Visit note: walking toy robot figure

The customer makes up toys for a large toy brand and renegotiates terms every year. They want a battery-powered walking robot figure for children of three to eight: an armoured warrior with one fist and one cannon arm. Volume is 200,000 a year.

What it must do:
- One press starts it and the next stops it. It walks forward on tables and hard floors at 30 mm/s or more. The arms swing, the head turns and the eyes glow.
- A child can also pose the arms and turn the head by hand. The fist carries accessories of 5 g.
- It runs at 3 V on two AAA cells (up to 10.5 by 44.5 mm each). The cells sit behind a cover that needs a tool, and its fastener must stay with the cover (EN IEC 62115).

Limits:
- The shelf box leaves 190 mm of height, 130 of width and 90 of depth, with the arms down and the legs anywhere in their stride.
- At most 250 g with cells.
- It stands on a slope of 10 degrees.

Children will force it. Their test sheet asks for:
- 50 N on a foot, or sideways on a hand, without breakage;
- 90 N of pull on any add-on that fingers can hook;
- 70 N of pull and 0.45 N m of twist on the head.

It must also survive having its legs held while it runs.

Because terms are reopened each year, they want to change motor supplier without new tooling. Left and right should share pieces where looks allow.

On our side: we are a toy moulder with a small metal-parts shop. Our toolroom builds moulds with two side movements at most. Assembly is by hand with simple nests, so nothing can depend on adjustment or a skilled eye.

## Design

**What the loads say**

Walking takes little force. The figure will weigh about 215 g, so 2.1 N, and it rolls on a hard floor. The hard cases are a child's hands. I size legs and arms for 60 N against the 50 N asked. The other case is a running motor with its legs held.

**Sliding feet, not lifted ones**

A figure that lifts its feet must first bring its weight over the standing foot. With foot centres 45.2 mm apart and soles about 32 wide, the body would have to lean 6.6 mm to each side at every step. That needs a second motion and uses up the slope margin. Soles that reach under the middle would collide.

So both feet stay down and slide in turn. Each has a ribbed toe roller with a ratchet and pawl, and a plain heel roller. The foot that strokes backward grips, and the other rolls forward.

**One motor, standing upright**

A 130-size motor is 34 mm long over its shaft. Laid across the hips with spur gears, it would not fit a pelvis 20 wide. It therefore stands in the chest, shaft down, and a worm turns the corner. A wheel of 24 teeth, then a pinion of 10 on a gear of 40, gives 24 × 4 = 96 to 1. At 7,000 rpm the crankshaft turns at 73 rpm.

Each eccentric has a throw of 1.5 mm and works 16.1 mm below the pivot of a leg carrier 85 mm long. The foot strokes 2 × 85 × 1.5 / 16.1 = 15.8 mm. Two strokes a turn at 1.22 turns a second make 38 mm/s. Play of 0.2 in the eccentric's slot costs 0.2 × 85 / 16.1 = 1.1 mm a stroke and leaves 36. If each stroke also loses a whole ratchet tooth, π × 7.2 / 10 = 2.3 mm, 30 mm/s remain.

The drive is rated at 30 mN m on the crank. That is 20 N at the eccentric and 20 × 16.1 / 85 = 3.8 N at the foot, more than the whole weight.

**Legs that keep the soles flat**

Each leg hides a carrier and a levelling link, pinned 7.8 mm apart front to back at both ends. This parallelogram keeps the sole level and carries the weight. Thigh and shin are shells that follow it, so the knee bends a little.

With 60 N at the ankle, the carrier sees 60 × 48 = 2,880 N mm where it is 7.4 wide and 1.5 thick. That is 210 MPa, which suits S355 steel. Acetal, at about 65 MPa, would need nearly 5 mm of thickness, and each leg holds two links side by side. So they are stamped. Four a robot, 800,000 a year, justify a progressive die with shaved holes.

**Held legs and forced legs**

The stalled motor could put 90 mN m on the crank. A sprung dog clutch between the last gear and the crankshaft slips first: at about 33, 45 and 67 mN m for a friction of 0.1, 0.2 and 0.3. The gear's rub on the crank's end adds roughly 2, 6 and 11. The clutch's hub slides on three fingers at a radius of 4.6. Keyed on the shaft's flat instead, where the force has a lever of only 1.4, it would lock at a friction of 0.3.

The clutch does not help a leg that is pushed. At a friction of 0.2, eccentric and journal resist with an arm of 0.2 × (4.8 + 3.2) = 1.6 mm, against a throw of 1.5, so the crank does not turn back. The steel must take it: 60 × 85 / 16.1 = 316 N at the eccentric. This acts 5.2 mm outside the gearcase bearing and bends the flatted 4 mm shaft to about 330 MPa. The shaft is hardened to 36 HRC and runs on inside both cranks.

**Arms and head from the same crank**

Separate motors would need wires in the limbs. Instead an acetal link joins each carrier to a shoulder hub and swings it about 9 degrees each way. Both hubs turn on a 3 mm steel rod across the chest.

Each arm is pressed against its hub by a spring of about 22 N, so it swings but can be posed. I estimate that it slips at 35 mN m. An arm of about 20 g at 40 mm needs 8, and the accessory at 67 mm adds 3.

A finger on the left hub moves a lever whose slit ring grips the neck. The ring slips when a child turns the head, and two wings stop the neck at 16 degrees. A lug of 6 by 1.8 in each helmet half locks the head to the neck: 70 N over 21.6 mm² is 3.2 MPa in shear, and the twist gives 450 / 15.5 / 10.8 = 2.7.

**Shells for simple moulds**

The shells are ABS with walls of about 1.5 and a draft of 1 degree, split so that most need only a straight pull. Foot, neck and shoulder hubs use the two side movements we can build. Gears, cranks and hubs are acetal or nylon, which run on each other and on steel with grease. Treads are TPE. Most pins are cold-headed or cut wire, and the pressed ones stop on a head, collar or shoulder.

One foot fits both legs, and so do the crank and the arm's link. The crank's flatted bore fits one way only. Turned end for end, the second crank stands half a turn from the first, with nothing to set.

**Cells, lamp and wires**

The cells stand in a box on the back. The door hooks in by a tab, and its M2 screw hangs by a waist of 1.4 in the tapped lip, so it stays with the door. Its thread runs in a brass insert. Ribs beside each plus contact keep a reversed cell off it.

The motor cradle has openings for two styles of 130 motor, one with an end boss of 10 and its tabs on one flat. A board behind the belly button carries switch, timer, motor transistor and resettable fuse. Six leads reach it by plugs of two, three and four ways, so none can be swapped. Only the lamp's pair crosses a joint, through the hollow neck with slack.

**Order of assembly**

Motor, gears, clutch and board go into the left gearcase half, and the right half closes on them. Each leg is built aside, pushed onto the crankshaft and pinned. The rod and the arms follow, then the head, which a nest holds. The torso back goes on, cells and lamp are plugged in, and the front closes with five screws. Those five screws open it again for service.

**Check against the brief**

- Height 172 of 190, width 117 of 130, depth about 78 of 90 at full stride: met.
- Mass about 215 g of 250: met by estimate, to be weighed.
- Speed 30 to 36 mm/s without slip, against 30: not shown, since the worst case leaves nothing for worn cells. A lower gear ratio, with a clutch spring softened to match the lower stall torque, is to be worked out, and tested on them.
- Slope of 10 degrees: missed. Facing downhill, the rollers of both feet run free. Facing uphill I estimate that it tips at 11, but at 10 the toe rollers that grip carry only 90 × (tan 11° − tan 10°) / 47 = 3% of the weight, with its centre about 90 up, against a pull of 17%: it rolls back. The heel rollers need tread, ratchet and pawl too, with the pawl in front for want of room behind, and each toe roller a drag of 0.3 N (2.1 × sin 10° = 0.36 N for both), at the cost of more pieces. How that pawl catches, since on top of the roller the teeth would pull away from it, and what gives the drag are still to be worked out. The 1 degree left before it tips, and the grip of the other foot against that drag, are to be tested.
- 50 N on a foot: the carrier holds in fore-and-aft bending; sideways, each knee stub gets 60 × 39 / 18.6 = 126 N, and 126 × 2.3 / 3.9 = 74 MPa is too much for ABS, so the stubs must be thicker. The line contact, at about 210 MPa, would dent the acetal eccentric, which needs a steel ring. The whole leg is then to be tested.
- 50 N on a hand: to be tested. At the elbow a tongue of 9.2 by 4 would not do: 35 N at the fist would already give 35 × 28 / 24.5 = 40 MPa, about where ABS yields. The cannon arm has the same section, and its nose a lever of 35. Both tongues are therefore 6 thick, for 60 × 35 / 55.2 = 38 MPa. I expect a lasting bend above that, not a break. The cannon's is moulded in two halves, so cement covers its whole face. The shoulder's spigot and rod, at 60 × 74 = 4,440 N mm, are still to be worked out.
- 90 N on add-ons: the knee guards are screwed to ribbed horns that I expect to hold 90 N. Cemented trim depends on the cement. Both to be tested.
- Head, 70 N and 0.45 N m: the lugs are sized for both, but the pull also hangs on the cemented collar at the neck's lower end. To be tested.
- Held legs: met at a friction of 0.2, with 45 + 6 = 51 against 90 mN m, and at 0.3, with 67 + 11 = 78. The clutch spring has 3.3 coils for this: with 2.5 it would take 102 at 0.3, and the motor might stall first. On worn cells, below 3 × 78 / 90 = 2.6 V, it still would, so the fuse must be rated to protect it. At a friction of 0.1 the clutch still carries 33 + 2 = 35 against the rated 30. Dry running is to be tested.
- One-button start and stop, swinging and posable arms, turning head, glowing eyes, 3 V, two AAA cells (bay 10.8 deep, 47.4 long), cover opened by screwdriver, captive fastener, 5 g accessory, second motor style, shared pieces, two side movements: met.
- No adjustment: met for cranks and pins, which stop on a face. The elbows' grip depends on how hard their screw is driven, so a driver with a set torque drives it, and that torque is found on the first mouldings.

Two points stay open. The 0.06 of play in the link holes lets the body rock by 0.12 / 7.8, or 0.9 degrees each way. That uses up most of the 1 degree left on the slope, so the heel rollers must move back. The cannon's nose passes the thigh with only about 0.4 mm to spare, so moulding scatter there needs watching. The left arm must move outward, for which the width leaves 13 mm.

The changes that this section calls for are not yet in the model that follows, and must be made before its release.

design.py (build123d, millimetres) builds the pieces and their assembly, and ends with product, the parts list, where each made piece names the folder of its shop programs. Its other words: bodies: what moves as one, the first standing still; joins: how the copies of a body hold; joints: a tree, each at 0 in the pose drawn; stops: copies that meet at the end of a range; loops: pins that close a linkage; couples: gears, screws, belts and cables; followers: pushed along until they touch; rolls: how it runs on the floor; springs: their two ends; cables: drawn only; order: each copy with the way it comes from, and how far; show: about six seconds of the product at work; along: threaded on before the wire is fixed; pushed: stays until it is moved on; yearly: how many are made in a year; spec: the ratings, loads, sizes and flows of such a product; turn: leaves its place by turning; drives: what moves each axis; tools: tool points with their payload. Part 1 of 4:

FILE: design.py
"""Walking toy robot, 172 mm tall: moulded shells over a worm-driven leg linkage that also swings the arms and turns the head."""

from bisect import bisect
from functools import cache
from itertools import accumulate
from math import acos, atan2, copysign, cos, degrees, dist, pi, radians, sin, sqrt, tan

from build123d import *


# Every moulding is drawn as it lies in its mould: the parting is z = 0 and the mould opens along z.
# Limbs and mechanism: x is backward, y up, z to the robot's left. Torso and helmet: x is to the left, y up, z forward.
SIDE, FRONT = Location(Plane.YZ), Location(Plane.XZ)


def box(x0, x1, y0, y1, radius=0):
    """The corners of a rectangle."""
    return [(x, y, radius)[: 3 if radius else 2] for x, y in ((x0, y0), (x1, y0), (x1, y1), (x0, y1))]


def both(corners):
    """The corners of a symmetric outline from those of its +x half."""
    return [*corners, *((-c[0], *c[1:]) for c in reversed(corners) if c[0])]


def flipped(corners):
    return [(-c[0], *c[1:]) for c in reversed(corners)]


# ---------------------------------------------------------------- mouldings and screws
WALL, THIN_WALL = 1.5, 1.2
DRAFT, LEAN = 1.0, 1.4  # degrees: of straight walls, and of lofted ones at the parting
SCREW_D, BIG_SCREW_D, PILOT = 2.0, 2.3, 0.8  # tapping screws, and the pilot's share of them
BOSS_D, WELL_D = 4.2, 6.2  # round a pilot, round a counterbore
PEG_D, PEG_L, PEG_BOSS_D = 1.6, 2.2, 3.6
PRESS, KNURLED, GLUED, RUNNING = -0.05, -0.03, 0.06, 0.06  # play of a press fit, a thin knurled pin, a glued seat and a pin in a shaved hole
PIN_D, PIN_HOLE_D, AXLE_D, PIN_CHAMFER = 2.0, 2.2, 1.5, 0.2

# ---------------------------------------------------------------- skeleton: (backward, up), with the legs side by side
HIP, KNEE, ANKLE = (-5, 83.5), (-9, 53), (-0.5, 14)
SHOULDER, UPPER_ARM_L = (0, 133.3), 33
THIGH_X, SHIN_X, ARM_X = 21, 22.6, {"left": 44.1, "right": 42.5}  # middle planes of the limbs; the cannon's nose passes the thigh in every pose

# ---------------------------------------------------------------- legs
# Lofted bodies are rows of (y, x0, x1, height above the parting, fullness at x0[, at x1]).
THIGH_OUT = ((48, -12, 3.8, 6.6, 2.7), (53, -12.5, 4.4, 8.2, 2.8), (59, -14.4, 5.2, 8.3, 2.7), (66, -17.8, 6.2, 8.3, 2.6), (73, -19.6, 8.5, 9.1, 2.6), (81, -20.2, 10.3, 9.4, 2.6), (88, -19, 9.5, 9, 2.6), (93.6, -15.7, 6, 7.5, 2.6), (96.8, -10, -0.6, 3.6, 2.4))
THIGH_IN = tuple((*row[:3], high, full) for row, high, full in zip(THIGH_OUT, (4.2, 5.0, 5.7, 7.8, 9.8, 10.5, 10.4, 8.6, 4), (2.6, 2.8, 2.8, 2.8, 3, 3.2, 3.2, 3, 2.5)))
THIGH_PLATE = [(-9, 92, 1), (1, 91.5, 2), (6.5, 86, 2), (5, 70, 1), (-6.5, 71, 1), (-12, 77.5, 1), (-12.3, 87, 1)]
THIGH_FRONT = [(-1, 68), (2.6, 68), (3, 71.5, 3), (5.2, 77, 4), (5, 87, 8), (3.4, 94.5), (-1, 94.5)]  # (z, y) of the raised front panel
THIGH_LINE_Y = 86.5
THIGH_GROOVES = ([(-16.5, 87.3), (-14.3, 90.3), (-10.5, 93.2), (2, 92.8)], [(-16.2, 85.6), (-17, 81.7), (-17.2, 78.8)], [(-16.6, 77.2), (-15.2, 79.2), (-13, 76), (-11.2, 70.2), (-9.2, 66)])
THIGH_PEGS = ((-17.8, 79), (5.8, 72.5), (-10, 50.8))
THIGH_WINDOW = [(-8.5, 92.4, 2), (3, 89.8, 4), (11, 84.8), (12, 104), (-9.5, 104)]  # under the belt, for the links
HIP_HOLE_D, HIP_FLOOR = 7.4, 3.9
KNEE_STUB_D, KNEE_STUB_REACH, KNEE_ROOT_D, KNEE_ROOT_REACH = 3.4, 10.6, 5.2, 7  # reaches are from the shin's middle
SHIN = {"right": ((9.5, -17.5, 13, 13.8, 2.1, 3.2), (20, -17.5, 18, 14.2, 2.1, 3.2), (28, -17, 19.5, 14.1, 2.1, 3.1), (36, -15.8, 16, 12, 2.1, 2.9), (41, -16, 11, 9.7, 2.2, 2.6), (46, -19, 8.5, 9.1, 2.3, 2.6), (52, -20.5, 9.5, 9.5, 2.4, 2.7), (62, -20, 9.5, 9.4, 2.4, 2.7)),
        "left": ((9.5, -24, 12, 14, 2.2, 3.2), (22, -23, 17.5, 14.3, 2.1, 3.1), (28, -21, 18, 13.7, 2.1, 3), (36, -18, 14.5, 11.5, 2.1, 2.8), (42, -16.8, 10, 9.5, 2.2, 2.6), (47, -18, 8.5, 9.1, 2.3, 2.6), (52, -19, 9.5, 9.5, 2.4, 2.7), (62, -19, 9.5, 9.4, 2.4, 2.7))}
SHIN_FRONT_EDGE = {"right": [(-26, 20.2), (-12, 19.2, 8)], "left": [(-26, 22.4), (-13, 20, 10)]}
SHIN_EDGE = [(-2.5, 11.5), (4.5, 11.5), (8, 15, 3), (13, 19.6, 5), (23, 21.3), (23, 56.4), (-26, 57.6)]
SHIN_SCREW, SHIN_SCREW_FLOOR = {"right": (-5.5, 23), "left": (-9, 23)}, 2.6
SHIN_PEGS = ((14.6, 30), (6.4, 44))
KNEE_BOSS, KNEE_BOSS_D, KNEE_BOSS_H = (-7.6, 53), 7.8, 12.8
ANKLE_BOSS, ANKLE_BOSS_D, ANKLE_BOSS_H = (1, 14), 7.8, 16
ANKLE_SIDE = 10  # half the foot's width between the shin's cheeks
SHIN_SPIKE, SHIN_SPIKE_H = (4, 52.3), 13.2
GREAVE_BOSS, GREAVE_BOSS_D, GREAVE_BOSS_H = (-4.5, 24.5), 8.4, 15.2
GUARD = {"right": ((42.8, -20, -13.5, 1.8, 2), (45.5, -22.8, -11, 4.6, 2), (51, -25.6, -9, 6.4, 2.1), (58, -24.8, -9, 6.5, 2.2), (63.6, -22.4, -11, 5.4, 2.2), (66, -19.8, -14, 2.6, 2)),
         "left": ((42.8, -18.8, -13, 1.8, 2), (45.5, -20, -10.5, 4.4, 2), (52, -22, -8.5, 6.2, 2.2), (59, -23.2, -9, 6.4, 2.2), (65.8, -22, -11.8, 5, 2.2), (68.3, -19.8, -14.2, 2.4, 2))}
GUARD_SEAT = [(-30, 42), (-15.7, 42, 1), (-15.7, 64.5, 2), (-20.3, 71), (-30, 71)]  # the guard lies within it, the shin outside
BARREL, BARREL_D, BARREL_FLOOR, BARREL_IN, BARREL_OUT = (-14.5, 62), 6.6, 6.4, 9.6, {"right": 8.2, "left": 7.5}
# A horn carries each guard. It runs down the shin's front inside the guard, with a gusset to each side, and bears a pull of 90 N
HORN, HORN_T = [(-17.4, 45.4, 1), (-14.9, 45.4), (-14.9, 58.3), (-12.3, 60.3, 1.5), (-12.3, 64.3, 2), (-17.3, 64.3, 2), (-21, 57.5, 4)], 1.4
GUSSET_Y, GUSSET_X, GUSSET_H, SEAT_WALL = (55, 57), (-20.2, -17.4), 4.5, 1.4  # its front at the seam and at its end; the wall behind the guard
THIGH_NOTCH = {hand: [(-25, 56), (-13, 56.6, 1), (-9.9, 59.5, 3), (-9.9, 64.6, 3), (-12.3, top, 2), (-25, top + 0.6)] for hand, top in (("right", 67.1), ("left", 69.4))}

# ---------------------------------------------------------------- feet: x to the left, y backward, z up from the seam of the sole
SEAM_Z, SOLE_H = 5.4, 3.5
FOOT = ((-37.4, -6.4, 6.4, 2.8, 2.6), (-35.5, -10, 10, 4.3, 2.5), (-31.5, -12.8, 12.8, 5.8, 2.3), (-25, -14.5, 14.5, 8.1, 2.1), (-17, -15.1, 15.1, 10.8, 2.05), (-8, -15.2, 15.2, 12.7, 2.25), (5, -15, 15, 13.2, 2.7), (15, -13.8, 13.8, 13, 2.8), (20.5, -10.8, 10.8, 11.5, 2.7), (23, -6, 6, 6, 2.4))
FOOT_STRAP = both([(5.5, -37.9), (6.3, -9.6)])
TOE_PLATE, TOE_PLATE_H = [(-0.5, -31.5), (4.6, -31, 1), (6, -19, 1), (4, -15.5, 1), (-0.5, -13)], 0.8  # (z, y)
TOE_GROOVES = ((12, -27), (13.2, -21.5))
HEEL_PLATE, SOLE_TRIM = [(-0.5, 12.7), (4.4, 13.6, 1), (5, 25), (-0.5, 25)], 0.45  # (z, y); strap and plates run on down the sole's edge
SOLE = both([(8.4, -38.1, 7.5), (14.3, -32, 10.5), (16, -20, 40), (15.6, 12, 24), (13.2, 20.6, 8), (6, 23.8, 12)])
ANKLE_POCKET = [(20, -20), (12.7, -14.5, 6), (8.6, -8.5, 6), (3.1, -3, 4), (3.1, 5.5, 4), (8.6, 10.5, 4), (20, 19)]  # (z, y)
LINK_SLOT_X, LINK_SLOT_TOP = (0.5, 2.4), 14
FOOT_PIN_D, FOOT_PIN_HEAD_D, FOOT_PIN_SEAT = PIN_D - RUNNING, 3.6, 9.3
ROLLER_D, ROLLER_Z, TOE_ROLLER_Y = 7.2, 3.5, -29.8
HEEL_ROLLER_Y = 17.4  # far enough back for it to stand at 11 degrees
TREAD_L, TREAD_RIBS, ROLLER_CORE_D, HEEL_ROLLER_L = 15.4, 7, 4.3, 10
RATCHET_D, RATCHET_ROOT_D, RATCHET_TEETH, RATCHET_W = 6, 4.4, 10, 2.4
TOE_AXLE_L, HEEL_AXLE_L, TREAD_STRETCH = 22.6, 15, 0.4
PAWL_PIVOT, PAWL_W, PAWL_STUB_D = (-22.8, 7.2), 2.0, 1.6
SOLE_SCREWS = ((0, -14), (-7.4, 9.4), (7.4, 9.4))
TOE_ROLLER_L = TREAD_L + RATCHET_W
RATCHET_X = (TOE_ROLLER_L - RATCHET_W) / 2

# ---------------------------------------------------------------- torso: x to the left, y up, z away from the seam
def widths(*rows):
    """Rows for a symmetric body from (y, half width, depth, fullness)."""
    return tuple((y, -half, half, *rest) for y, half, *rest in rows)


CHEST = {"front": widths((113.5, 20.5, 20.3, 2.3), (117, 24.5, 23, 2.25), (122, 28, 25.2, 2.2), (128, 29.3, 25.9, 2.2), (134, 29.5, 24.3, 2.25), (140, 29, 20, 2.5), (145, 27.5, 13.5, 2.7), (147.8, 23.5, 5, 3)),
         "back": widths((113.5, 20.5, 16.5, 3), (117, 24.5, 18.5, 3), (122, 28, 20.3, 3), (128, 29.3, 21.3, 3), (134, 29.5, 21.8, 3), (140, 29, 21.3, 3.2), (145, 27.5, 18, 3.3), (147.8, 23.5, 11, 3.3))}
TRUNK = {"front": widths((99, 17, 17.3, 2.5), (103, 17.7, 17.5, 2.4), (107, 18.6, 19, 2.3), (112, 19.5, 21.3, 2.1), (117, 20.5, 22.4, 2.1), (124, 22, 22.7, 2.1), (131, 22, 23.2, 2.2), (136, 22, 21.2, 2.2), (140, 22, 17.8, 2.3), (143, 21, 14.2, 2.4), (144.8, 19, 11.5, 2.4)),
         "back": widths((99, 17, 14.5, 3), (103, 17.7, 14.5, 3), (107, 18.6, 15, 3), (112, 19.5, 15.3, 3), (117, 20.5, 16.3, 3), (124, 22, 18, 2.8), (131, 22, 19, 2.6), (136, 22, 19, 2.5), (140, 22, 17.8, 2.4), (143, 21, 14.8, 2.4), (144.8, 19, 12, 2.4))}
BELT = {"front": widths((87, 9, 18.6, 5), (91, 12, 20, 4), (95, 17, 20.4, 3.3), (99, 23, 20.3, 2.6), (102, 23.6, 19.3, 2.6), (105, 22.2, 17, 2.6), (106.8, 19.2, 12.5, 2.6)),
        "back": widths((97, 21, 16, 3.6), (99, 23, 18, 3.6), (102, 23.6, 18.6, 3.6), (105, 22.2, 17.3, 3.4), (106.8, 19.2, 14, 3))}
PELVIS = {"front": widths((70, 9.3, 16.3, 7), (73, 9.8, 18.6, 7), (84, 10.1, 20.7, 7), (93, 10.1, 21.8, 7), (102, 10.1, 20.5, 7)),
          "back": widths((70, 9.3, 11.5, 7), (73, 9.8, 12.8, 7), (84, 10.1, 14, 7), (93, 10.1, 14, 7), (102, 10.1, 14, 7))}
PELVIS_WALL = 1.3
BUCKLE = widths((75.6, 6, 19.3, 8), (78, 5.7, 21.2, 8), (88, 6.3, 22.8, 8), (96, 6.9, 23, 8), (99.5, 6.9, 22, 8), (102, 6.6, 19.8, 8))
BUCKLE_TAB = widths((87, 3.5, 23, 8), (89, 3.5, 24.3, 8), (96, 3.7, 24.5, 8), (100, 3.7, 23.3, 8), (103, 3.7, 20.5, 8))
BUCKLE_RING_Y, BUCKLE_RIBS, BUCKLE_LINE_Y, BUCKLE_LEDGE_Y = 93.6, (83.2, 84.9), 97.6, 78.4
THROAT = {"front": both([(0, 128, 4.6), (12.6, 142.5, 6), (13.6, 156)]), "back": both([(9, 141.5, 3), (13.1, 146, 3), (13.6, 156)])}
BELLY_ARCH = both([(14.6, 108), (14.6, 116.6, 3), (7.6, 123.6, 12), (0, 125.4, 15)])
BELLY = both([(0, 104.2, 10), (7.8, 105.8, 8), (14.4, 112.4, 3), (14.2, 116.5, 2.8), (7.5, 123.3, 11.7), (0, 125.1, 14.7)])
BELLY_T, BELLY_PEGS = 1.6, ((-8.6, 114.4), (8.6, 114.4))
BELLY_KNOB, BELLY_PIPES, BELLY_HOSE = (-11.4, 110.8), (((7.8, 116), (13.7, 112.5)), ((5.6, 112.2), (11, 108.6))), ((-9.4, 109.2), (-4.6, 106.6))
PANEL = [(6, 130.6, 1), (12, 134.9, 6), (19.8, 135.2, 1.5), (21.2, 132, 3), (15.8, 124.9, 0.8)]
PANEL_DIMPLES = ((18.6, 133.2), (15.3, 133), (17.4, 130.7), (14.1, 130.6), (15.9, 128.1))
PANEL_SEAT, PANEL_PROUD, PANEL_PEGS = 0.5, 0.8, ((11, 131), (17, 132))
SHOULDER_PLATE = [(12.2, 139.4, 0.5), (20.8, 139.4, 1.5), (23.6, 143.5, 3), (24.3, 148.4), (14.2, 148.4), (13.9, 142.5, 3)]
PLATE_H = 0.8
SHOULDER_DROPS = (((15.8, 141.6), (16.2, 144)), ((19.4, 141.4), (20, 143.6)))
RIB_PLATE = both([(18.4, 114.6), (27.2, 123, 3), (27.2, 129.6, 1), (15.4, 122.2, 2), (8.6, 126, 10), (0, 127.6, 17)])
BELT_SLOT = [(10.6, 97.4), (11.6, 94.4), (17, 98.2), (15.6, 100.6)]
BELT_PLATE = [(18, 102.6), (19, 100.2), (22.4, 101), (22, 103.4)]
BELT_SIDE_PLATE = [(-1, 100.4), (5.6, 100.2), (5.6, 103.2), (-1, 103.6)]  # (z, y)
BELT_CLASP = [(19.2, 101.5), (21.6, 102)]
MIDRIFF_RIB, MIDRIFF_PLATE = [(16.2, 114), (14.4, 108.2), (8, 103)], [(-1, 105), (7, 105), (6.4, 115), (-1, 115)]  # the plate in (z, y)
PELVIS_RIM = both([(8.4, 72, 1.2), (8.9, 94), (7.5, 94), (6.9, 74.8, 0.6)])
THROAT_LINES = ((10, 139.6, 0.6), (7.4, 135.2, 0.8), (5.6, 133.8, 0.5))  # half length, height and rise of the ends
THIGH_WAY = {"front": [(-2, 60), (19, 60), (18.6, 89, 6), (14.5, 96, 8), (8, 98.9, 10), (-2, 99.5)], "back": [(-2, 60), (10.4, 60), (10.4, 99.3, 1), (-2, 99.55)]}  # (z, y)
THIGH_WAY_X, BELT_FOOT = 8.4, {"front": 90.5, "back": 96.7}
CHEST_SCREWS, PELVIS_SCREW = [(s * x, y) for x, y in ((20.5, 141.8), (19.2, 118.5)) for s in (-1, 1)], (0, 73.8)
TORSO_SCREWS, TORSO_SCREW_FLOOR = [*CHEST_SCREWS, PELVIS_SCREW], 2.9
TORSO_BOSS_D, TORSO_WELL_D, SPIGOT_H = 4.8, 6.8, 1.2  # each boss of the front stands in a recess of the back
NECK_Z = 145
NECK_STEM_D, NECK_BORE_D, NECK_WING_R, NECK_WING_T, NECK_STOP = 6.0, 2.8, 4.8, 2, 16  # two wings stop the head at this angle
LEAD_SLEEVE_BORE, LEAD_SLEEVE_L = 1.9, 6  # it grips the lamp's leads in the neck
BUTTON_Y, BUTTON_D, BUTTON_TOP = 115.6, 6, 25.6
BUTTON_FLANGE_D, BUTTON_SEAT, BUTTON_GAP = 8.2, 21.6, 0.5  # the gap to the switch outlasts the scatter of five pieces
SWITCH_W, SWITCH_H, SWITCH_TOP, SWITCH_D, SWITCH_TRAVEL = 6, 3.5, 4.3, 3.5, 0.25
BOARD_W, BOARD_Y, BOARD_T, BOARD_Z, BOARD_CORNER = 23, (-7, 13.2), 1.0, 13.2, 3  # from the switch
NOTCH_X, NOTCH_Y, NOTCH_W, CLAW_Z = 9, 4.6, 5, 15.5  # a claw of each gearcase half holds the board by a notch
# JST SH sockets, side entry, 1 A: (place, ways). No two have the same number of ways
SOCKETS = {"Cell": (7.4, 2), "Motor": (-6.9, 3), "Lamp": (0.5, 4)}
SOCKET_PITCH, SOCKET_MOUTH, SOCKET_L, SOCKET_H, PLUG_IN, PLUG_OUT, WIRE_D = 1, 12.5, 4.25, 2.9, 3, 2, 0.8
BUTTON_FLANGE_T, BUTTON_SPRING_D, BUTTON_WIRE, BUTTON_COILS, BUTTON_SPRING_FREE = 1.0, 5.4, 0.25, 2, 5.5
BUTTON_SPRING_L = BUTTON_SEAT - BUTTON_FLANGE_T - (BOARD_Z + BOARD_T + SWITCH_H)

# The bay for two IEC R03 (AAA) cells, 10.5 x 44.5 at most
CELL_D, CELL_L, CELL_X, CELL_Y = 10.3, 44.3, 5.35, 108
BAY_W, BAY_L, BAY_FLOOR, BOX_DEPTH, DOOR_T = 21.6, 48, 12, 24.2, 1.4
BAY = box(-BAY_W / 2, BAY_W / 2, CELL_Y - BAY_L / 2, CELL_Y + BAY_L / 2, 0.6)
BATTERY_BOX = box(-13.5, 13.5, 80, 140.4, 2.5)
DOOR, DOOR_TAB_W, DOOR_TAB_L, DOOR_SCREW = box(-11.8, 11.8, CELL_Y - BAY_L / 2 - 0.6, 138.4, 1), 6, 1.3, (0, 135.4)
# The door's screw is captive (EN IEC 62115): its waist runs in a tapped lip of the door, and its thread in a brass insert
DOOR_SCREW_L, DOOR_THREAD_L, DOOR_PITCH, DOOR_WAIST_D, DOOR_BOSS_D, DOOR_BOSS_H = 8, 2.8, 0.4, 1.4, 4.2, 0.8
INSERT_D, INSERT_L, INSERT_TOP = 3, 3, BOX_DEPTH - DOOR_SCREW_L + DOOR_THREAD_L
CONTACT_T, CONTACT_W, CONTACT_H, CONTACT_TAIL_W, CONTACT_R, CONTACT_LUG = 0.3, 5.8, 8.6, 2.4, 0.2, 1.4
TERMINAL_TAILS, BRIDGE_TAILS, SLIT_W = [0], [-CELL_X, CELL_X], 0.55
CONTACT_GAP = BAY_L - 2 * (CONTACT_T + 0.02)
CELL_WIRE, CELL_SPRING_D, CELL_COILS, CELL_SPRING_FREE, CELL_SPRING_L = 0.35, 3.4, 3.5, 5.5, CONTACT_GAP - CELL_L  # 2 N on the shortest cell, within the 4.3 of its flat pole
GUARD_RIB = CONTACT_T + 0.5  # beside each plus contact: a cell that is put in the wrong way round can't reach it

# ---------------------------------------------------------------- helmet, as the torso
SKULL = {"front": widths((149.3, 9, 14.6, 1.55), (153.7, 10, 15.3, 1.55), (156, 10, 14, 1.65), (159, 10, 13, 1.8), (162.5, 9.9, 12.6, 1.8), (166.5, 9.2, 11.4, 1.85), (169.7, 7.1, 8.2, 2), (171.8, 2.6, 2.8, 2)),
         "back": widths((149.3, 9, 10, 2.3), (153.7, 10, 11.3, 2.3), (156, 10, 11.7, 2.3), (159, 10, 11.9, 2.3), (162.5, 9.9, 11.8, 2.3), (166.5, 9.2, 10, 2.2), (169.7, 7.1, 7.2, 2.1), (171.8, 2.6, 2.8, 2))}
FACE = [(-3, 145), (12.6, 145), (13.8, 153.7), (12.9, 155.7), (11.5, 162.3), (9.4, 176), (-3, 176)]  # (z, y): flats of chin and forehead
BRIM = {"front": widths((157.6, 9, 14.6, 1.7), (158.6, 9.8, 15.2, 1.7), (160.6, 11.1, 14.1, 1.85), (162.4, 11.2, 12.6, 2.1), (166.2, 10.7, 11, 2.2)),
        "back": widths((150, 10.2, 11.3, 2.4), (154, 11, 12.4, 2.4), (159, 11.2, 13, 2.4), (162.4, 11.2, 12.9, 2.4), (166.2, 10.7, 12, 2.3))}
BRIM_SIDE = [(-3, 150), (17, 150), (17, 162.1), (9, 162.3, 8), (2.5, 163.6, 3), (-0.5, 165.7), (-3, 165.7)]  # (z, y)
JAW_NOTCH = [(3.6, 147), (3.8, 149.6), (7.2, 152.8, 0.5), (7.5, 150), (7.6, 147)]
JAW_FLARE = [(3.3, 146.7), (3.5, 149.8), (8.9, 154.9, 0.5), (12.2, 150), (12.4, 146.7)]  # the notch opens forward, so that the cheek has no feather edge
SLIT = box(-6.3, 6.3, 156, 157.6, 0.6)
BADGE = [(6.2, 162), (6.7, 166.3), (8.7, 166.4), (9.7, 162), (9.1, 162), (8.4, 165.4), (7.4, 165.3), (7.2, 162)]
CROWN, CROWN_H, CHEEK_LINE = box(-4.2, 4.2, 161, 174), 0.4, [(7.6, 155.1), (4.3, 154.3), (2.2, 154)]
EAR, EAR_D, EAR_FRONT, EAR_BACK, EAR_FLOOR = (10.2, 157), 6.6, 6, 4.4, 2
NECK_D, NECK_TOP_D, NECK_TOP = 19.4, 14.4, 153.4
NECK_LUG, NECK_LUG_TIP = box(-3, 3, 150.2, 152), 5.2  # one in each half of the helmet, for 0.45 N m of twist and 70 N of pull
VISOR_BACK, VISOR_FRONT, LED_SEAT, LED_D = 7.2, 12.4, 4.2, 3
SLIT_Y = (SLIT[0][1] + SLIT[2][1]) / 2

# ---------------------------------------------------------------- arms: from the shoulder's axis, and forearms from the elbow's
HUB_FACE = 30.4
ARM_FACE = {hand: x - HUB_FACE for hand, x in ARM_X.items()}  # from the arm's middle to the face that the hub presses on
CREST_R, CREST_Y = 22, -10  # the arch of the right shoulder
BLOCK = both([(10.4, -14.4, 1.5), (14.9, CREST_Y + (CREST_R - 14.9 * sin(radians(38))) / cos(radians(38)), 2), (0, CREST_Y + CREST_R / cos(radians(38)), CREST_R)])
BLOCK_SIDE = both([(8.6, -13.6, 3), (11.6, 3.6, 5), (0, 12.4, 12)])
BLOCK_DISC_D, BLOCK_DISC_H, BLOCK_RUNGS = 11, 13.8, (2.6, -3.4)
SLEEVE = [(6.6, -26.8), (7.9, -25.6, 1.2), (7.9, -23.7, 1), (7, -22.9, 0.3), (8.1, -22, 1), (8.1, -19.8, 1), (7.2, -19, 0.3), (8.3, -17.6, 1), (8, -16.4, 0.3), (9.2, -15.2, 1), (9.2, -12)]
SPIKES, SPIKE_D, CREST_L, CREST_W, CREST_T = ((-9.6, 16), (0, 18.6), (9.6, 16)), 5.4, 25, 6.2, 1.3
DRUM = [(6.5, -26.8, 0.5), (9.1, -19.5, 10), (9.5, -16.4), (11.2, -16, 1), (11.2, -13.8, 1), (10.3, -13.4), (10.4, -11.4), (11.9, -11, 0.8), (11.9, -7, 0.8), (10.9, -6.6), (10.9, 0), (11.9, 0.4, 0.6), (11.9, 3.6, 0.8), (9.8, 4.4), (9.8, 4.8), (10.5, 5, 0.4), (10.5, 6, 0.4), (9.7, 6.3), (9.7, 6.9), (11, 7.4, 0.8), (11, 9.8, 1)]
DRUM_ROOM = [(5.1, -25.3), (7.8, -18.5, 8), (8.9, -12), (9.4, -6), (9.4, 2.4), (8.2, 4), (8.1, 5.6)]
PAULDRON = ((-11.4, -11.5, 11.5, 15, 2.25), (-10, -12.4, 12.4, 16, 2.25), (-3.5, -12.5, 12.5, 16.2, 2.25), (2.6, -12.4, 12.4, 16, 2.25), (4, -11.5, 11.5, 15, 2.25))
PAULDRON_DIMPLES, PAULDRON_OVAL = ((-4.6, 0.4), (-4.6, -7.6), (0, 0.4), (0, -7.6), (4.6, 0.4), (4.6, -7.6)), box(-1.3, 1.3, -5.7, -1.5, 1.2)
DRUM_PAD, DRUM_RUNGS = both([(4.6, -12.8, 2.5), (7.8, -4, 6), (6.6, 6.6, 5)]), ((7.9, 1.6), (8.3, -3.8))  # half length, height
CAP_D, CAP_TOP, CAP_FLANGE_D, CAP_Y = 15.4, 13.2, 17, 7.1
ARM_SCREW, ARM_SCREW_FLOOR = (0, -8.9), 2.0
CHEEK_D, CHEEK_H, TONGUE_D, TONGUE_H, ELBOW_PIVOT_D = 12.8, 7.5, 11.8, 3.0, 4.2  # half the tongue's thickness, which bears 60 N at the hand
ELBOW, ELBOW_FLOOR = (0, -UPPER_ARM_L), 5.2
TONGUE = [(-4.6, -8), (4.6, -8), (4.6, 0), (3.6, SLEEVE[0][1] + UPPER_ARM_L - 0.02), (1.5, 5.4), (-4.6, 0)]
FOREARM = ((-27.6, -7.8, 8.4, 7.8, 3.2), (-20, -8.2, 9, 8, 3), (-12, -9, 10, 8.7, 2.7), (-6.2, -9, 9.3, 8.4, 2.7))
FOREARM_ENDS = [(-12, -26.9), (12, -26.9), (12, -6.8), (-5.2, -6.8), (-12, -9.3)]
SHIELD = widths((-29, 3, 9.2, 4), (-27, 4.8, 9.7, 3.4), (-20, 5.6, 9.9, 3), (-13, 7.5, 10.2, 3), (-7, 8.2, 10.1, 3.4), (-4.8, 7, 9.7, 3.8), (-3.4, 4.6, 9, 4))
SHIELD_DOME_Y, SHIELD_STUDS = -11, (-19.6, -23.8)
SHIELD_FLARE, CUFF = both([(5.2, -26), (7.2, -21, 4), (8, -14, 8), (7.6, -9.6)]), box(-12, 12, -26.8, -25.5)
FOREARM_SCREW, FOREARM_FLOOR, FOREARM_PEGS = (0, -16.5), 3.4, ((-6.4, -13), (7.2, -13))
TONGUE_RIB_T, TONGUE_RIB_PITCH = 1.1, 2.8
TONGUE_RAMP_Y, TONGUE_RAMP_ANGLE = -14, 30
WRIST_Y, WRIST_W, WRIST_H = -27, 8, 3
FIST = [(-8.8, -40, 2.2), (8.8, -40, 2.2), (8.8, WRIST_Y - 0.1, 1.6), (-6.6, WRIST_Y - 0.1, 1.6), (-8.8, -30, 2)]
FIST_H, FINGERS, FINGER_W, FIST_TIP = 7.4, 4, 4.2, -42
FINGER_JOINT_H, FINGER_CREASE_Y, HAND_LINE = 3.4, -38.4, box(-7, -6.6, -35.6, -29.6)
THUMB = box(-9.5, -4, -36.6, -29.4, 1.5)
FIST_SOCKET = (7, 4, 8, -34.2)  # length, width, depth, middle
FIST_PEGS = ((6.5, -29.4), (6.5, -37.7))
CANNON = ((-36, -12, 12, 12, 1.5), (-29, -11.2, 11.2, 11.2, 1.8), (-21, -10.6, 10.6, 10.6, 2.1), (-13, -9.7, 9.7, 9.7, 2.1), (-9.4, -9, 9, 9, 2.1), (-7.1, -7.4, 7.4, 7.4, 2.1))
CANNON_BAND = [(-14, -22.6), (-14, -27), (-9.6, -26.4, 1), (-5, -32, 1.5), (0, -30.5), (5, -32, 1.5), (9.6, -26.4, 1), (14, -27), (14, -22.6)]
CANNON_RINGS, CANNON_ZIGZAG = ((-23.8, -0.35), (-9.3, 0.25)), [(-9, -25.2), (-5, -30.1), (0, -29), (5, -30.1), (9, -25.2)]  # a ring's height and depth
CANNON_OVAL = both([(0, -22.5, 2), (4.4, -15, 6), (3.6, -9.8, 2.5)])
CANNON_PEGS = ((-7.8, -17), (7.8, -17), (-9, -31), (9, -31))
MUZZLE_SIDE, MUZZLE_R, MUZZLE_Y, MUZZLE_SEAT, MUZZLE_T = 20.6, 4.4, (-41.4, -35), -39, 1.3
BARRELS_R, GUN_D, GUN_BORE_D, GUN_L, MIDDLE_GUN_L = 6.3, 4.4, 2.4, 3.4, 6

# ---------------------------------------------------------------- drive and linkage
MODULE, WHEEL_TEETH, PINION_TEETH, GEAR_TEETH, SHIFT, BACKLASH = 0.5, 24, 10, 40, 0.35, 0.08
WORM_D, WORM_L, WORM_BORE_L = 5, 7.6, 6
LEAD = pi * MODULE
WHEEL_X, MESH_IN = -11, 0.08  # the gears stand a little close, since their load parts them by the play of their bores
WHEEL = (WHEEL_X, HIP[1] + sqrt((MODULE * (PINION_TEETH + GEAR_TEETH) / 2 - MESH_IN) ** 2 - (WHEEL_X - HIP[0]) ** 2))
MOTOR = (WHEEL_X + (MODULE * WHEEL_TEETH + WORM_D) / 2 - MESH_IN, 101.4)  # middle of its front face
MOTOR_D, MOTOR_FLATS, MOTOR_L, MOTOR_CAP, MOTOR_TABS = 20.1, 15.1, 25, 5, 3  # the 130 can
MOTOR_SHAFT_D, MOTOR_SHAFT_L, MOTOR_BOSS_D, MOTOR_BOSS_H, MOTOR_TAB_X = 2, 9, 6.1, 1.6, 6.6
MOTOR_END_BOSS, MOTOR_TAB_WINDOW = (10.4, 2.5), (6.3, 5.4)  # the cradle also takes the FA-130 with its end boss of 10 and its tabs on one flat
WHEEL_W, GEAR_Z, GEAR_W = 2.4, 3.5, 2.4
GEAR_BEVEL = (1.4, 0.7)  # in from the tips, and deep: the ends of the output gear's teeth pass the boss of the pelvis screw
CASE_ROOM, CASE_H, CRADLE_H = 6.3, 7.5, 11.4
CASE = [(-17, 71.55, 11.5), (7, 71.55, 11.5), (7, 88.6, 11), (2.6, 92.6, 0.3), (2.6, 102.7, 1.5), (-19.05, 102.7, 7.5), (-19.05, 91.5, 8), (-17, 87.5, 0.3)]
CRADLE = box(MOTOR[0] - MOTOR_FLATS / 2 - 1.35, MOTOR[0] + MOTOR_FLATS / 2 + 1.35, MOTOR[1] - 1.3, MOTOR[1] + MOTOR_L + 1.35, 1.3)
CASE_SCREWS, CASE_EAR_T = ((8.2, 81), (5, 95), (-9.6, 130.9)), 1.6
CASE_TUNNEL, CASE_TUNNEL_H = box(-20, 12, 68, 77.6), 3.7  # for the bosses of the pelvis screw
CASE_BEARING_D, CASE_BEARING_H, GEAR_SHAFT_L = 9, 10.2, 14.6
# The crankshaft runs on through both eccentrics to the thighs' outer bearings, and bears 60 N that spread the feet
SHAFT_D, SHAFT_FLAT, CRANKSHAFT_L, SHAFT_CHAMFER = 4, 1.4, 42, 0.4  # the flat, from the axis
THROW, ECCENTRIC_D, CRANK_SLEEVE_D, CRANK_STUB_D, CRANK_END_D = 1.5, 9.6, 6.4, 6.2, 4.6
CRANK_Z = (6.15, 14.4, 16.3, THIGH_X + HIP_FLOOR - 0.2, THIGH_X + HIP_FLOOR + THIN_WALL + 0.2)  # inner end, faces of the eccentric, shoulder, outer end
DOGS, DOG_H, DOG_RAMP, DOG_ARC, DOG_R = 6, 0.6, 35, 26, (2.8, 4.9)
CLUTCH_D, CLUTCH_Z, CLUTCH_SLEEVE_D, CLUTCH_CUP_D = 10.4, 1.4, 5.8, 7.9
CLUTCH_FINGERS, CLUTCH_FINGER_W, DRIVER_Z = 3, 2.5, (-3.95, -1.55, 0.4, 2.6)
CLUTCH_WIRE, CLUTCH_SPRING_D, CLUTCH_SPRING_FREE, CLUTCH_COILS = 0.7, 7.4, 8.6, 3.3  # 8 N, and 9 on the tips of the dogs
CLUTCH_SPRING_L = CLUTCH_Z - DRIVER_Z[0]
# A forced leg does not turn the eccentric back, so carriers, pins and bosses themselves bear 60 N at a foot
CARRIER_TOP, LINK_TOP = (-0.5, 99), (7.3, 101)
LINK_FOOT = (ANKLE[0] + LINK_TOP[0] - CARRIER_TOP[0], ANKLE[1] + LINK_TOP[1] - CARRIER_TOP[1])  # closes the parallelogram
STRIP_T, BEND_R, JOG_Y, SHAVE = 1.5, 3, (73, 46), 0.1
CARRIER_Z, LINK_Z, SLOT_MIDDLE = 14.6, 16.5, sum(LINK_SLOT_X) / 2
CARRIER_JOG, LINK_JOG = SHIN_X - SLOT_MIDDLE - STRIP_T / 2 - CARRIER_Z, SHIN_X + SLOT_MIDDLE - STRIP_T / 2 - LINK_Z
CARRIER_EYE_D, LINK_EYE_D, FOOT_EYE_D, STUB_EYE_D = 8, 7, 6.5, 5.4
CARRIER_PATH, CARRIER_W = [(-5, 77), (-3.5, 62), (-2.7, 50), (1.4, 24), ANKLE], (9.6, 7.4, 7, 5.2, 4.6)
CARRIER_NECK_W, CARRIER_RAIL, CARRIER_ARM_W = 6.8, 3, 3.6
LINK_PATH, LINK_W = [LINK_TOP, (2.5, 91), (2.5, 80.5), (-2, 68), (-2.7, 46), LINK_FOOT], (4.6, 4.6, 4.6, 5.6, 5.8, 4.6)
PIVOT_D, PIVOT_BOSS_D, PIVOT_WEB, SHANK_D, SHANK_L, PIN_HEAD_D, PIN_HEAD_H = 3.5, 6, 2.4, 2.5, 8, 4.4, 0.8
JOURNAL_L = STRIP_T + 0.25  # from a headed pin's shoulder to its head
CARRIER_STUB, UPRIGHT_Z, UPRIGHT_T, UPRIGHT_W, UPRIGHT_EYE_D = (-9.5, 100.8), 11.7, 2.6, 3.2, 4.2
UPRIGHT_BOW, UPRIGHT_STUD_D, UPRIGHT_STUD_L = (4, -1.9), 1.8, 2.2  # an upright link bends back, to pass the waist
HUB_ARM, HUB_ARM_X, FINGER_X, FINGER_R, FINGER_D = 5.4, (14.6, 17.2), 5.8, 8, 2.0
HUB_D, HUB_BARREL_D, HUB_FLANGE_D, HUB_JOURNAL_D, HUB_SPIGOT_D, HUB_END_D = 5.8, 7.4, 11.6, 10, 7, 4.1
ARM_TUBE_D, ARM_TUBE_L = 10.2, 11  # an arm turns on the spigot in a ribbed tube; with the rod inside, it bears 60 N sideways at the hand
SHOULDER_WIRE, SHOULDER_SPRING_D, SHOULDER_SPRING_FREE, SHOULDER_SPRING_L, SHOULDER_COILS = 0.8, 6.8, 11, 7, 3.5  # 22 N: an arm slips at about 35 mN m
HUB_X = (4.2, 25.6, 27.1, HUB_FACE, HUB_FACE + ARM_TUBE_L + SHOULDER_SPRING_L)  # inner end, faces of the flange, friction face, outer end
SHOULDER_ROD_D, SHOULDER_ROD_L, SADDLE_D = 3, 76, 5.8
LEVER_T, LEVER_H, LEVER_D, LEVER_GRIP, COLLAR_H = 1.4, 2.3, 8, 0.3, 1.6
LEVER_Z = SHOULDER[1] + FINGER_R - LEVER_T / 2
NECK_FOOT = LEVER_Z - 0.1 - COLLAR_H
UPRIGHT_L = dist(CARRIER_STUB, (SHOULDER[0] - HUB_ARM, SHOULDER[1]))

CRANK_ANGLE = -141
SHOULDER_ANGLE, ELBOW_ANGLE = {"left": 0, "right": 5}, {"left": 28, "right": 6}  # backward; bent forward


# ---------------------------------------------------------------- shapes that the mouldings are built from
CUT, KEEP = Mode.SUBTRACT, Mode.INTERSECT


def outline(corners, z=0.0, inset=0.0):
    """A closed wire at height z through corners (x, y) or (x, y, radius), drawn in by inset."""
    points = [Vector(c[0], c[1], z) for c in corners]
    hand = copysign(1, sum(a.X * b.Y - b.X * a.Y for a, b in zip(points, points[1:] + points[:1])))
    runs = []
    for k, corner in enumerate(corners):
        come, go = (points[k] - points[k - 1]).normalized(), (points[(k + 1) % len(points)] - points[k]).normalized()
        turn, inward = come.get_angle(go), copysign(1, come.cross(go).Z)
        middle = Vector(-come.Y - go.Y, come.X + go.X).normalized()
        at = points[k] + middle * (hand * inset / cos(radians(turn / 2)))
        radius = max(corner[2] - inward * hand * inset, 0.2) if len(corner) > 2 else 0
        reach = radius * tan(radians(turn / 2))
        runs.append((at - come * reach, at + middle * (inward * radius * (1 / cos(radians(turn / 2)) - 1)), at + go * reach) if radius else (at,))
    edges = []
    for run, following in zip(runs, runs[1:] + runs[:1]):
        edges += [Edge.make_three_point_arc(*run)] if len(run) > 1 else []
        edges.append(Edge.make_line(run[-1], following[0]))
    return Wire(edges)


def stepped(corners, steps):
    """A solid through an outline at several (height, inset)."""
    return Solid.make_loft([outline(corners, z, inset) for z, inset in steps], ruled=True)


def pad(corners, z0, z1, edge=0.0, inset=0.0, draft=DRAFT):
    """An outline raised from z0 to z1 with draft; edge rounds its far rim."""
    solid = stepped(corners, [(z0, inset), (z1, inset + abs(z1 - z0) * tan(radians(draft)))])
    return solid.fillet(edge, solid.faces().sort_by(Axis.Z)[-1 if z1 > z0 else 0].edges()) if edge else solid


def turned(profile, at=(0, 0, 0), way=(0, 0, 1)):
    """A profile of (radius, height[, corner radius]) revolved about the line from at along way; it is closed to the axis."""
    closed = [(0, profile[0][1])] * bool(profile[0][0]) + list(profile) + [(0, profile[-1][1])] * bool(profile[-1][0])
    solid = Solid.revolve(Plane.XZ * Face(outline(closed)), 360, Axis.Z)
    return Plane(at, z_dir=way) * solid


def half_turned(profile):
    """The half above the parting of a profile of (radius, y[, corner radius]) revolved about y, with draft on its ends."""
    closed = [(-5, profile[0][1]), *profile, (-5, profile[-1][1])]
    face = Face(outline(closed)) & Face(outline(box(0, 50, -200, 200)))
    return (Solid.revolve(face.faces()[0], 180, Axis((0, 0, 0), (0, -1, 0))) & pad(box(-50, 50, profile[0][1] + 0.02, profile[-1][1] - 0.02), 0, 30)).solid()


def post(at, d, z0, z1, draft=0.6):
    """A round boss, peg or core pin, d across at z0, that narrows toward z1."""
    plane = Plane((*at, z0), z_dir=(0, 0, copysign(1, z1 - z0)))
    if not draft:
        return Solid.make_cylinder(d / 2, abs(z1 - z0), plane)
    return Solid.make_cone(d / 2, d / 2 - abs(z1 - z0) * tan(radians(draft)), abs(z1 - z0), plane)


def bead(a, b, d):
    """A round rib from a to b with ball ends."""
    a, b = Vector(a), Vector(b)
    r, length = d / 2, (b - a).length
    tip = r * sqrt(0.5)
    rim = [Edge.make_three_point_arc((0, 0, -r), (tip, 0, -tip), (r, 0, 0)), Edge.make_line((r, 0, 0), (r, 0, length)),
           Edge.make_three_point_arc((r, 0, length), (tip, 0, length + tip), (0, 0, length + r)), Edge.make_line((0, 0, length + r), (0, 0, -r))]
    return Plane(a, x_dir=(b - a).cross(Vector(0, 0, 1)).cross(b - a) * -1, z_dir=b - a) * Solid.revolve(Face(Wire(rim)), 360, Axis.Z)


def smooth(rows):
    """A function of y through rows (y, sizes ...), which never overshoots them."""
    ys = [r[0] for r in rows]
    rates = [[(v - u) / (b[0] - a[0]) for u, v in zip(a[1:], b[1:])] for a, b in zip(rows, rows[1:])]
    slopes = [rates[0], *([2 * p * q / (p + q) if p * q > 0 else 0 for p, q in zip(a, b)] for a, b in zip(rates, rates[1:])), rates[-1]]

    def at(y):
        y = min(max(y, ys[0]), ys[-1])
        k = min(bisect(ys, y), len(ys) - 1) - 1
        h = ys[k + 1] - ys[k]
        t = (y - ys[k]) / h
        return [(1 + 2 * t) * (1 - t) ** 2 * a + t * (1 - t) ** 2 * h * p + t * t * (3 - 2 * t) * b + t * t * (t - 1) * h * q for a, b, p, q in zip(rows[k][1:], rows[k + 1][1:], slopes[k], slopes[k + 1])]

    return at


def evenly(points, count, sizes=3):
    """count points at even steps along a fine chain of points."""
    run = [0, *accumulate(dist(a[:sizes], b[:sizes]) for a, b in zip(points, points[1:]))]
    spots = [(min(bisect(run, s := run[-1] * k / (count - 1)), len(run) - 1) - 1, s) for k in range(count)]
    return [[u + (v - u) * (s - run[i]) / (run[i + 1] - run[i]) for u, v in zip(points[i], points[i + 1])] for i, s in spots]


def arch(y, x0, x1, high, full0, full1):
    """A section from x0 to x1, high above the parting; its sides lean in, for draft. full0, full1, at each side: 2 is an ellipse, 4 nearly square."""
    middle, half = (x0 + x1) / 2, (x1 - x0) / 2
    lean, fine = min(high * tan(radians(LEAN)), half / 4), []
    for t in (k * pi / 200 for k in range(201)):
        power = 2 / (full1 if t < pi / 2 else full0)
        rise = round(sin(t), 9) ** power
        fine.append((middle + (half - lean * rise) * copysign(abs(cos(t)) ** power, cos(t)), y, high * rise))
    points = evenly(fine, 13)
    step = dist(points[0], points[1])
    sunk = [(middle + s * (half + lean * step / high), y, -step) for s in (1, -1)]
    return Wire([Edge.make_spline([sunk[0], *map(tuple, points), sunk[1]], parameters=list(range(15))), Edge.make_line(sunk[1], sunk[0])])

@cache
def lofted(rows, wall=0.0, shut=(True, True), count=14):
    """A body lofted through rows (y, x0, x1, high, full0[, full1]), to a little below the parting, and its first and last y.
    With wall: the room inside it, which runs out past an end that isn't shut; a wall below nought gives a skin round it."""
    at = smooth(rows)
    low, top = (y + way * (wall if closed or wall < 0 else -wall) for y, way, closed in ((rows[0][0], 1, shut[0]), (rows[-1][0], -1, shut[1])))
    ball = [(wall * sin(t), wall * cos(t)) for t in (k * pi / 16 for k in range(-8, 9))]
    pick, fine = (min, max) if wall >= 0 else (max, min), []
    for y in (low + (top - low) * (1 - cos(k * pi / 120)) / 2 for k in range(121)):
        near = [(at(y + dy), dr) for dy, dr in ball if wall >= 0 or rows[0][0] - 1e-6 <= y + dy <= rows[-1][0] + 1e-6]
        fine.append((y, pick[1](s[0] + dr for s, dr in near), pick[0](s[1] - dr for s, dr in near), pick[0](s[2] - dr for s, dr in near), at(y)[3], at(y)[-1]))
    fine = [r for r in fine if r[2] - r[1] > 2 and r[3] > 1]
    return Solid.make_loft([arch(*r) for r in evenly(fine, count, 4)]), fine[0][0], fine[-1][0]


@cache
def body(rows, wall=0.0, shut=(True, True), count=14):
    """The same, cut off at the parting, with draft on its ends."""
    whole, first, last = lofted(rows, wall, shut, count)
    return (whole & pad(box(-100, 100, first + 0.1, last - 0.1), 0, 30)).solid()


def on(rows, x, y, lift=0.0):
    """The point of a lofted body's face over (x, y), lifted by so much."""
    x0, x1, high, *fulls = smooth(rows)(y)
    half, rise, full = (x1 - x0) / 2, 1, fulls[-1 if 2 * x > x0 + x1 else 0]
    for _ in range(6):
        rise = max(1 - abs((x - (x0 + x1) / 2) / (half - min(high * tan(radians(LEAN)), half / 4) * rise)) ** full, 0) ** (1 / full)
    return Vector(x, y, high * rise + lift)


def other_side(part):
    return part.mirror(Plane.XY)


def fused(first, *others):
    return first.fuse(*others).solid()


def hollow(corners, z0, z1, inset=0.0):
    """A cutter that widens upward: a pocket in the side that shows or, taken from a room, a rib."""
    return stepped(corners, [(z0, inset), (z1, inset - (z1 - z0) * tan(radians(DRAFT)))])


def across(corners, x0, x1, inset=0.0):
    """An outline of (z, y) drawn out along x."""
    return Plane((x1, 0, 0), x_dir=(0, 0, 1), z_dir=(-1, 0, 0)) * Solid.extrude(Face(outline(corners, 0, inset)), (0, 0, x1 - x0))


def strip(path, width):
    """The corners of a band along a path of points, of one width or with one for each point."""
    points, wide = [Vector(p) for p in path], width if isinstance(width, tuple) else [width] * len(path)
    ways = [(points[min(k + 1, len(points) - 1)] - points[max(k - 1, 0)]).normalized() for k in range(len(points))]
    sides = [[(p.X - s * w.Y * b / 2, p.Y + s * w.X * b / 2) for p, w, b in zip(points, ways, wide)] for s in (1, -1)]
    return sides[0] + sides[1][::-1]


def span(rows, corners):
    """Heights below and above a body's face, under an outline."""
    heights = [on(rows, a[0] + (b[0] - a[0]) * t, a[1] + (b[1] - a[1]) * t).Z for a in corners for b in corners for t in (0, 0.25, 0.5)]
    return max(min(heights) - 1.5, 0), max(heights) + 3


def raised(rows, lift, *outlines):
    """Plates that follow a body's face and stand lift above it."""
    return [solid for corners in outlines for solid in (pad(corners, *span(rows, corners)) & lofted(rows, -lift)[0]).solids()]


def sunk(rows, depth, *outlines):
    """Cutters for grooves and recesses that follow a body's face, depth below it."""
    return [solid for corners in outlines for solid in hollow(corners, *span(rows, corners)).cut(lofted(rows, depth, (False, False))[0]).solids()]


def rib_on(rows, a, b, d, lift=0.0):
    return bead(on(rows, *a, lift), on(rows, *b, lift), d)


def dimple(at, d=1.7):
    """A cutter for a small conical dent."""
    return turned([(0.25, -0.55), (d / 2, 0.1), (d / 2 + 0.1, 2.5)], at)


def stud(at, d, z0, z1, ring=True):
    """A round boss with a soft rim and, in its face, a ring groove."""
    r = d / 2
    face = [(r - 1.0, z1), (r - 1.2, z1 - 0.5), (r - 1.7, z1 - 0.5), (r - 1.95, z1 - 0.1)] if ring else []
    return turned([(r + (z1 - z0) * 0.03, z0), (r, z1, 0.6), *(face or [(0, z1)])], (*at, 0))


def slotted_stud(at, d, z0, z1):
    """The same, with the slot of a mock screw."""
    x, y = at
    return stud(at, d, z0, z1).cut(pad(strip([(x - 1.2, y + 1.2), (x + 1.2, y - 1.2)], 0.6), z1 - 0.45, z1 + 1))


def spike(at, d, high):
    """A bullet-shaped point."""
    return turned([(d / 2, 0), (d / 2 - 0.1, high - 0.55 * d, 1.45 * d), (0.24 * d, high, 0.3 * d), (0, high)], at)


def boss(at, d, foot=-1.0):
    """Taken from a room, it leaves a boss that hangs from the wall down to foot."""
    return Solid.make_cone(d / 2, d / 2 + 30 * tan(radians(0.6)), 30, Plane((*at, foot)))


def pilot(at, depth, d=SCREW_D, z=0.0):
    """The cored hole in which a tapping screw cuts its thread, with its lead-in; it runs up from z, or down if depth is below nought."""
    r = PILOT * d / 2
    return turned([(r + 0.35, -0.1), (r + 0.02, 0.35), (r + 0.02 - abs(depth) * 0.009, abs(depth))], (*at, z), (0, 0, copysign(1, depth)))


def well(at, floor=WALL, d=SCREW_D):
    """The counterbore and clearance hole of a screw whose head bears at floor."""
    return turned([(d / 2 + 0.1, -1), (d / 2 + 0.11 + 0.01 * floor, floor), (0.95 * d + 0.2, floor), (0.95 * d + 0.48, floor + 30)], (*at, 0))


def peg(at):
    return turned([(PEG_D / 2, -0.5), (PEG_D / 2, PEG_L - 0.3), (PEG_D / 2 - 0.3, PEG_L)], (*at, 0), (0, 0, -1))


def socket(at):
    """The hole for a peg, with its lead-in."""
    return turned([(PEG_D / 2 + 0.35, -0.1), (PEG_D / 2 + 0.05, 0.3), (PEG_D / 2 + 0.05, PEG_L + 0.4)], (*at, 0))


def rod(a, b, d):
    a, b = Vector(a), Vector(b)
    return Solid.make_cylinder(d / 2, (b - a).length, Plane(a, z_dir=b - a))


def brick(x0, x1, y0, y1, z0, z1):
    return Solid.make_box(x1 - x0, y1 - y0, z1 - z0, Plane((x0, y0, z0)))


# ---------------------------------------------------------------- thighs
def sided(part, left):
    """A limb's half that is drawn above the parting, on the side where it belongs."""
    return part if left else other_side(part)


@cache
def thigh_skin(rows):
    with BuildPart() as skin:
        add(body(rows))
        add(across(THIGH_FRONT, -25, -8) & body(rows, -0.5))
        add(sunk(rows, 0.25, strip([(-23, THIGH_LINE_Y), (-12.6, THIGH_LINE_Y)], 0.45)), mode=CUT)
        if rows is THIGH_OUT:
            add(raised(rows, 0.6, THIGH_PLATE))
            add(sunk(rows, 0.25, *(strip(path, 0.45) for path in THIGH_GROOVES)), mode=CUT)
    return skin.part


def thigh_room(rows, hand, wall=WALL):
    return body(rows, wall, (False, True)).cut(hollow(THIGH_NOTCH[hand], -1, 12, -wall * 0.8))


def knee_stub(middle):
    """The shin turns on its tip; middle is where the shin's parting lies."""
    root, tip, r = middle + KNEE_ROOT_REACH, middle + KNEE_STUB_REACH, KNEE_STUB_D / 2
    return turned([(KNEE_ROOT_D / 2 + 0.08, 1), (KNEE_ROOT_D / 2, root, 0.3), (r + 0.03, root, 0.3), (r, tip - 0.3), (r - 0.3, tip)], (*KNEE, 0))


def thigh_outer(hand):
    with BuildPart() as half:
        add(thigh_skin(THIGH_OUT))
        add(hollow(THIGH_NOTCH[hand], -1, 12), mode=CUT)
        add(knee_stub(SHIN_X - THIGH_X))
        add(thigh_room(THIGH_OUT, hand).cut(boss(HIP, HIP_HOLE_D + 2.2, 0.2), *(boss(at, PEG_BOSS_D) for at in THIGH_PEGS)), mode=CUT)
        floor = HIP_FLOOR + THIN_WALL
        collar = [(CRANK_STUB_D / 2 + 0.5, 0.1), (CRANK_STUB_D / 2 + 0.12, 0.6), (CRANK_STUB_D / 2 + 0.08, HIP_FLOOR), (CRANK_END_D / 2 + 0.15, HIP_FLOOR)]
        add(turned([*collar, (CRANK_END_D / 2 + 0.15, floor), (HIP_HOLE_D / 2 - 0.2, floor), (HIP_HOLE_D / 2, 8.6), (HIP_HOLE_D / 2 + 0.9, 10.6)], (*HIP, 0)), mode=CUT)
        add([socket(at) for at in THIGH_PEGS], mode=CUT)
    return sided(half.part, hand == "left")


def thigh_inner(hand):
    with BuildPart() as half:
        add(thigh_skin(THIGH_IN))
        add([hollow(THIGH_NOTCH[hand], -1, 12), hollow(THIGH_WINDOW, -1, 12)], mode=CUT)
        add(knee_stub(THIGH_X - SHIN_X))
        add(thigh_room(THIGH_IN, hand).cut(boss(HIP, CRANK_SLEEVE_D + 2.4, THIGH_X - CRANK_Z[1] + 0.2), *(boss(at, PEG_BOSS_D) for at in THIGH_PEGS)), mode=CUT)
        add(post(HIP, CRANK_SLEEVE_D + 0.1, 12, 6, -0.6), mode=CUT)
        add([peg(at) for at in THIGH_PEGS])
    return sided(half.part, hand == "right")


def make_left_thigh_outer():
    return thigh_outer("left")


def make_left_thigh_inner():
    return thigh_inner("left")


def make_right_thigh_outer():
    return thigh_outer("right")


def make_right_thigh_inner():
    return thigh_inner("right")


# ---------------------------------------------------------------- shins and knee guards
def right_shin_trim(rows):
    """A cuff, a chin under the knee guard, a slotted plate, a ring and two rows of ribs."""
    plates = raised(rows, 0.7, [(-24, 21.6), (-10, 20.8, 8), (0, 17.5, 3), (3.6, 19), (3.6, 37), (-24, 36.6)], [(-24, 37.6), (-12, 42.2, 2), (-3, 39.6, 2), (12, 47.5), (12, 62), (-24, 62)])
    plates += [across(box(-1, 1.9, 21.2, 37.1), -24, -10) & body(rows, -1.1), *raised(rows, 1.5, [(-13.2, 46.8, 0.4), (-13.6, 43.4, 0.4), (-3, 40.4, 0.4), (-2, 43.4, 0.4)])]
    ribs = [rib_on(rows, (-6.6, y), (1.6, y - 0.3), 2.1, 0.65) for y in (33.2, 30.2, 27.2)]
    ribs += [rib_on(rows, (5.6, y), (11.6, y - 0.6), 2.1, 0.15) for y in (34.4, 31.4, 28.4, 25.4, 22.4)]
    return plates, [*ribs, stud((3, 40.2), 5.4, 8, 11.4)], sunk(rows, -0.85, [(-11.4, 45.2), (-11.6, 43.9), (-4, 41.7), (-3.6, 42.9)])


def left_shin_trim(rows):
    """An arched greave with a rim, a three-pronged vent, and a slotted block with a step under it on the calf."""
    plates = raised(rows, 0.9, [(-28, 41.6), (-15.5, 40, 6), (-7, 29, 20), (-2.5, 16), (-28, 16)])
    plates += raised(rows, 0.8, [(-7.6, 37.4), (-4.6, 30.2), (2, 31.4), (1.6, 33.2), (-3.4, 32.2), (-3.9, 33.3), (1.3, 34.3), (0.9, 36), (-4.6, 35), (-5.2, 36.2), (0.7, 37.3), (0.2, 39)])
    plates += raised(rows, 1.4, [(-1, 43.6, 0.5), (3.4, 29.2, 0.5), (9, 29.2, 0.5), (8.5, 35, 2), (3.8, 43, 0.5)])
    plates += raised(rows, 0.7, [(3.8, 29.6), (4.6, 26.2, 0.5), (9.4, 26.2, 0.5), (8.7, 29.6)])
    rim = strip([(-20, 39.4), (-16.4, 38.4), (-13, 35), (-10, 30.4), (-7.9, 26.4)], 0.45)
    return plates, [], [*sunk(rows, -0.5, [(2, 40), (4.6, 31.4), (7, 31.4), (6.3, 35)]), *sunk(rows, -0.6, rim)]


@cache
def shin_skin(hand):
    rows = SHIN[hand]
    plates, ribs, slots = {"right": right_shin_trim, "left": left_shin_trim}[hand](rows)
    with BuildPart() as skin:
        add(body(rows))
        for plate in plates:
            add(plate)
        add(slots, mode=CUT)
        add(pad(SHIN_FRONT_EDGE[hand] + SHIN_EDGE, -1, 20), mode=KEEP)
        add(hollow(GUARD_SEAT, -1, 12, -0.1), mode=CUT)
        add([*ribs, slotted_stud(KNEE_BOSS, KNEE_BOSS_D, 7, KNEE_BOSS_H), spike((*SHIN_SPIKE, 6.5), 5.4, SHIN_SPIKE_H - 6.5)])
    return skin.part


def shin_room(hand, wall=WALL):
    return body(SHIN[hand], wall, (False, False)).cut(hollow(GUARD_SEAT, -1, 12, -0.1 - SEAT_WALL * wall / WALL))


def horn():
    back, (root, end) = HORN[1][0], GUSSET_X
    gusset = [outline(box(root, back - 0.2, *GUSSET_Y), HORN_T / 2), outline(box(end, back - 0.2, *GUSSET_Y), GUSSET_H, GUSSET_H * tan(radians(DRAFT)))]
    return [pad(HORN, 0, HORN_T), Solid.make_loft(gusset, ruled=True)]
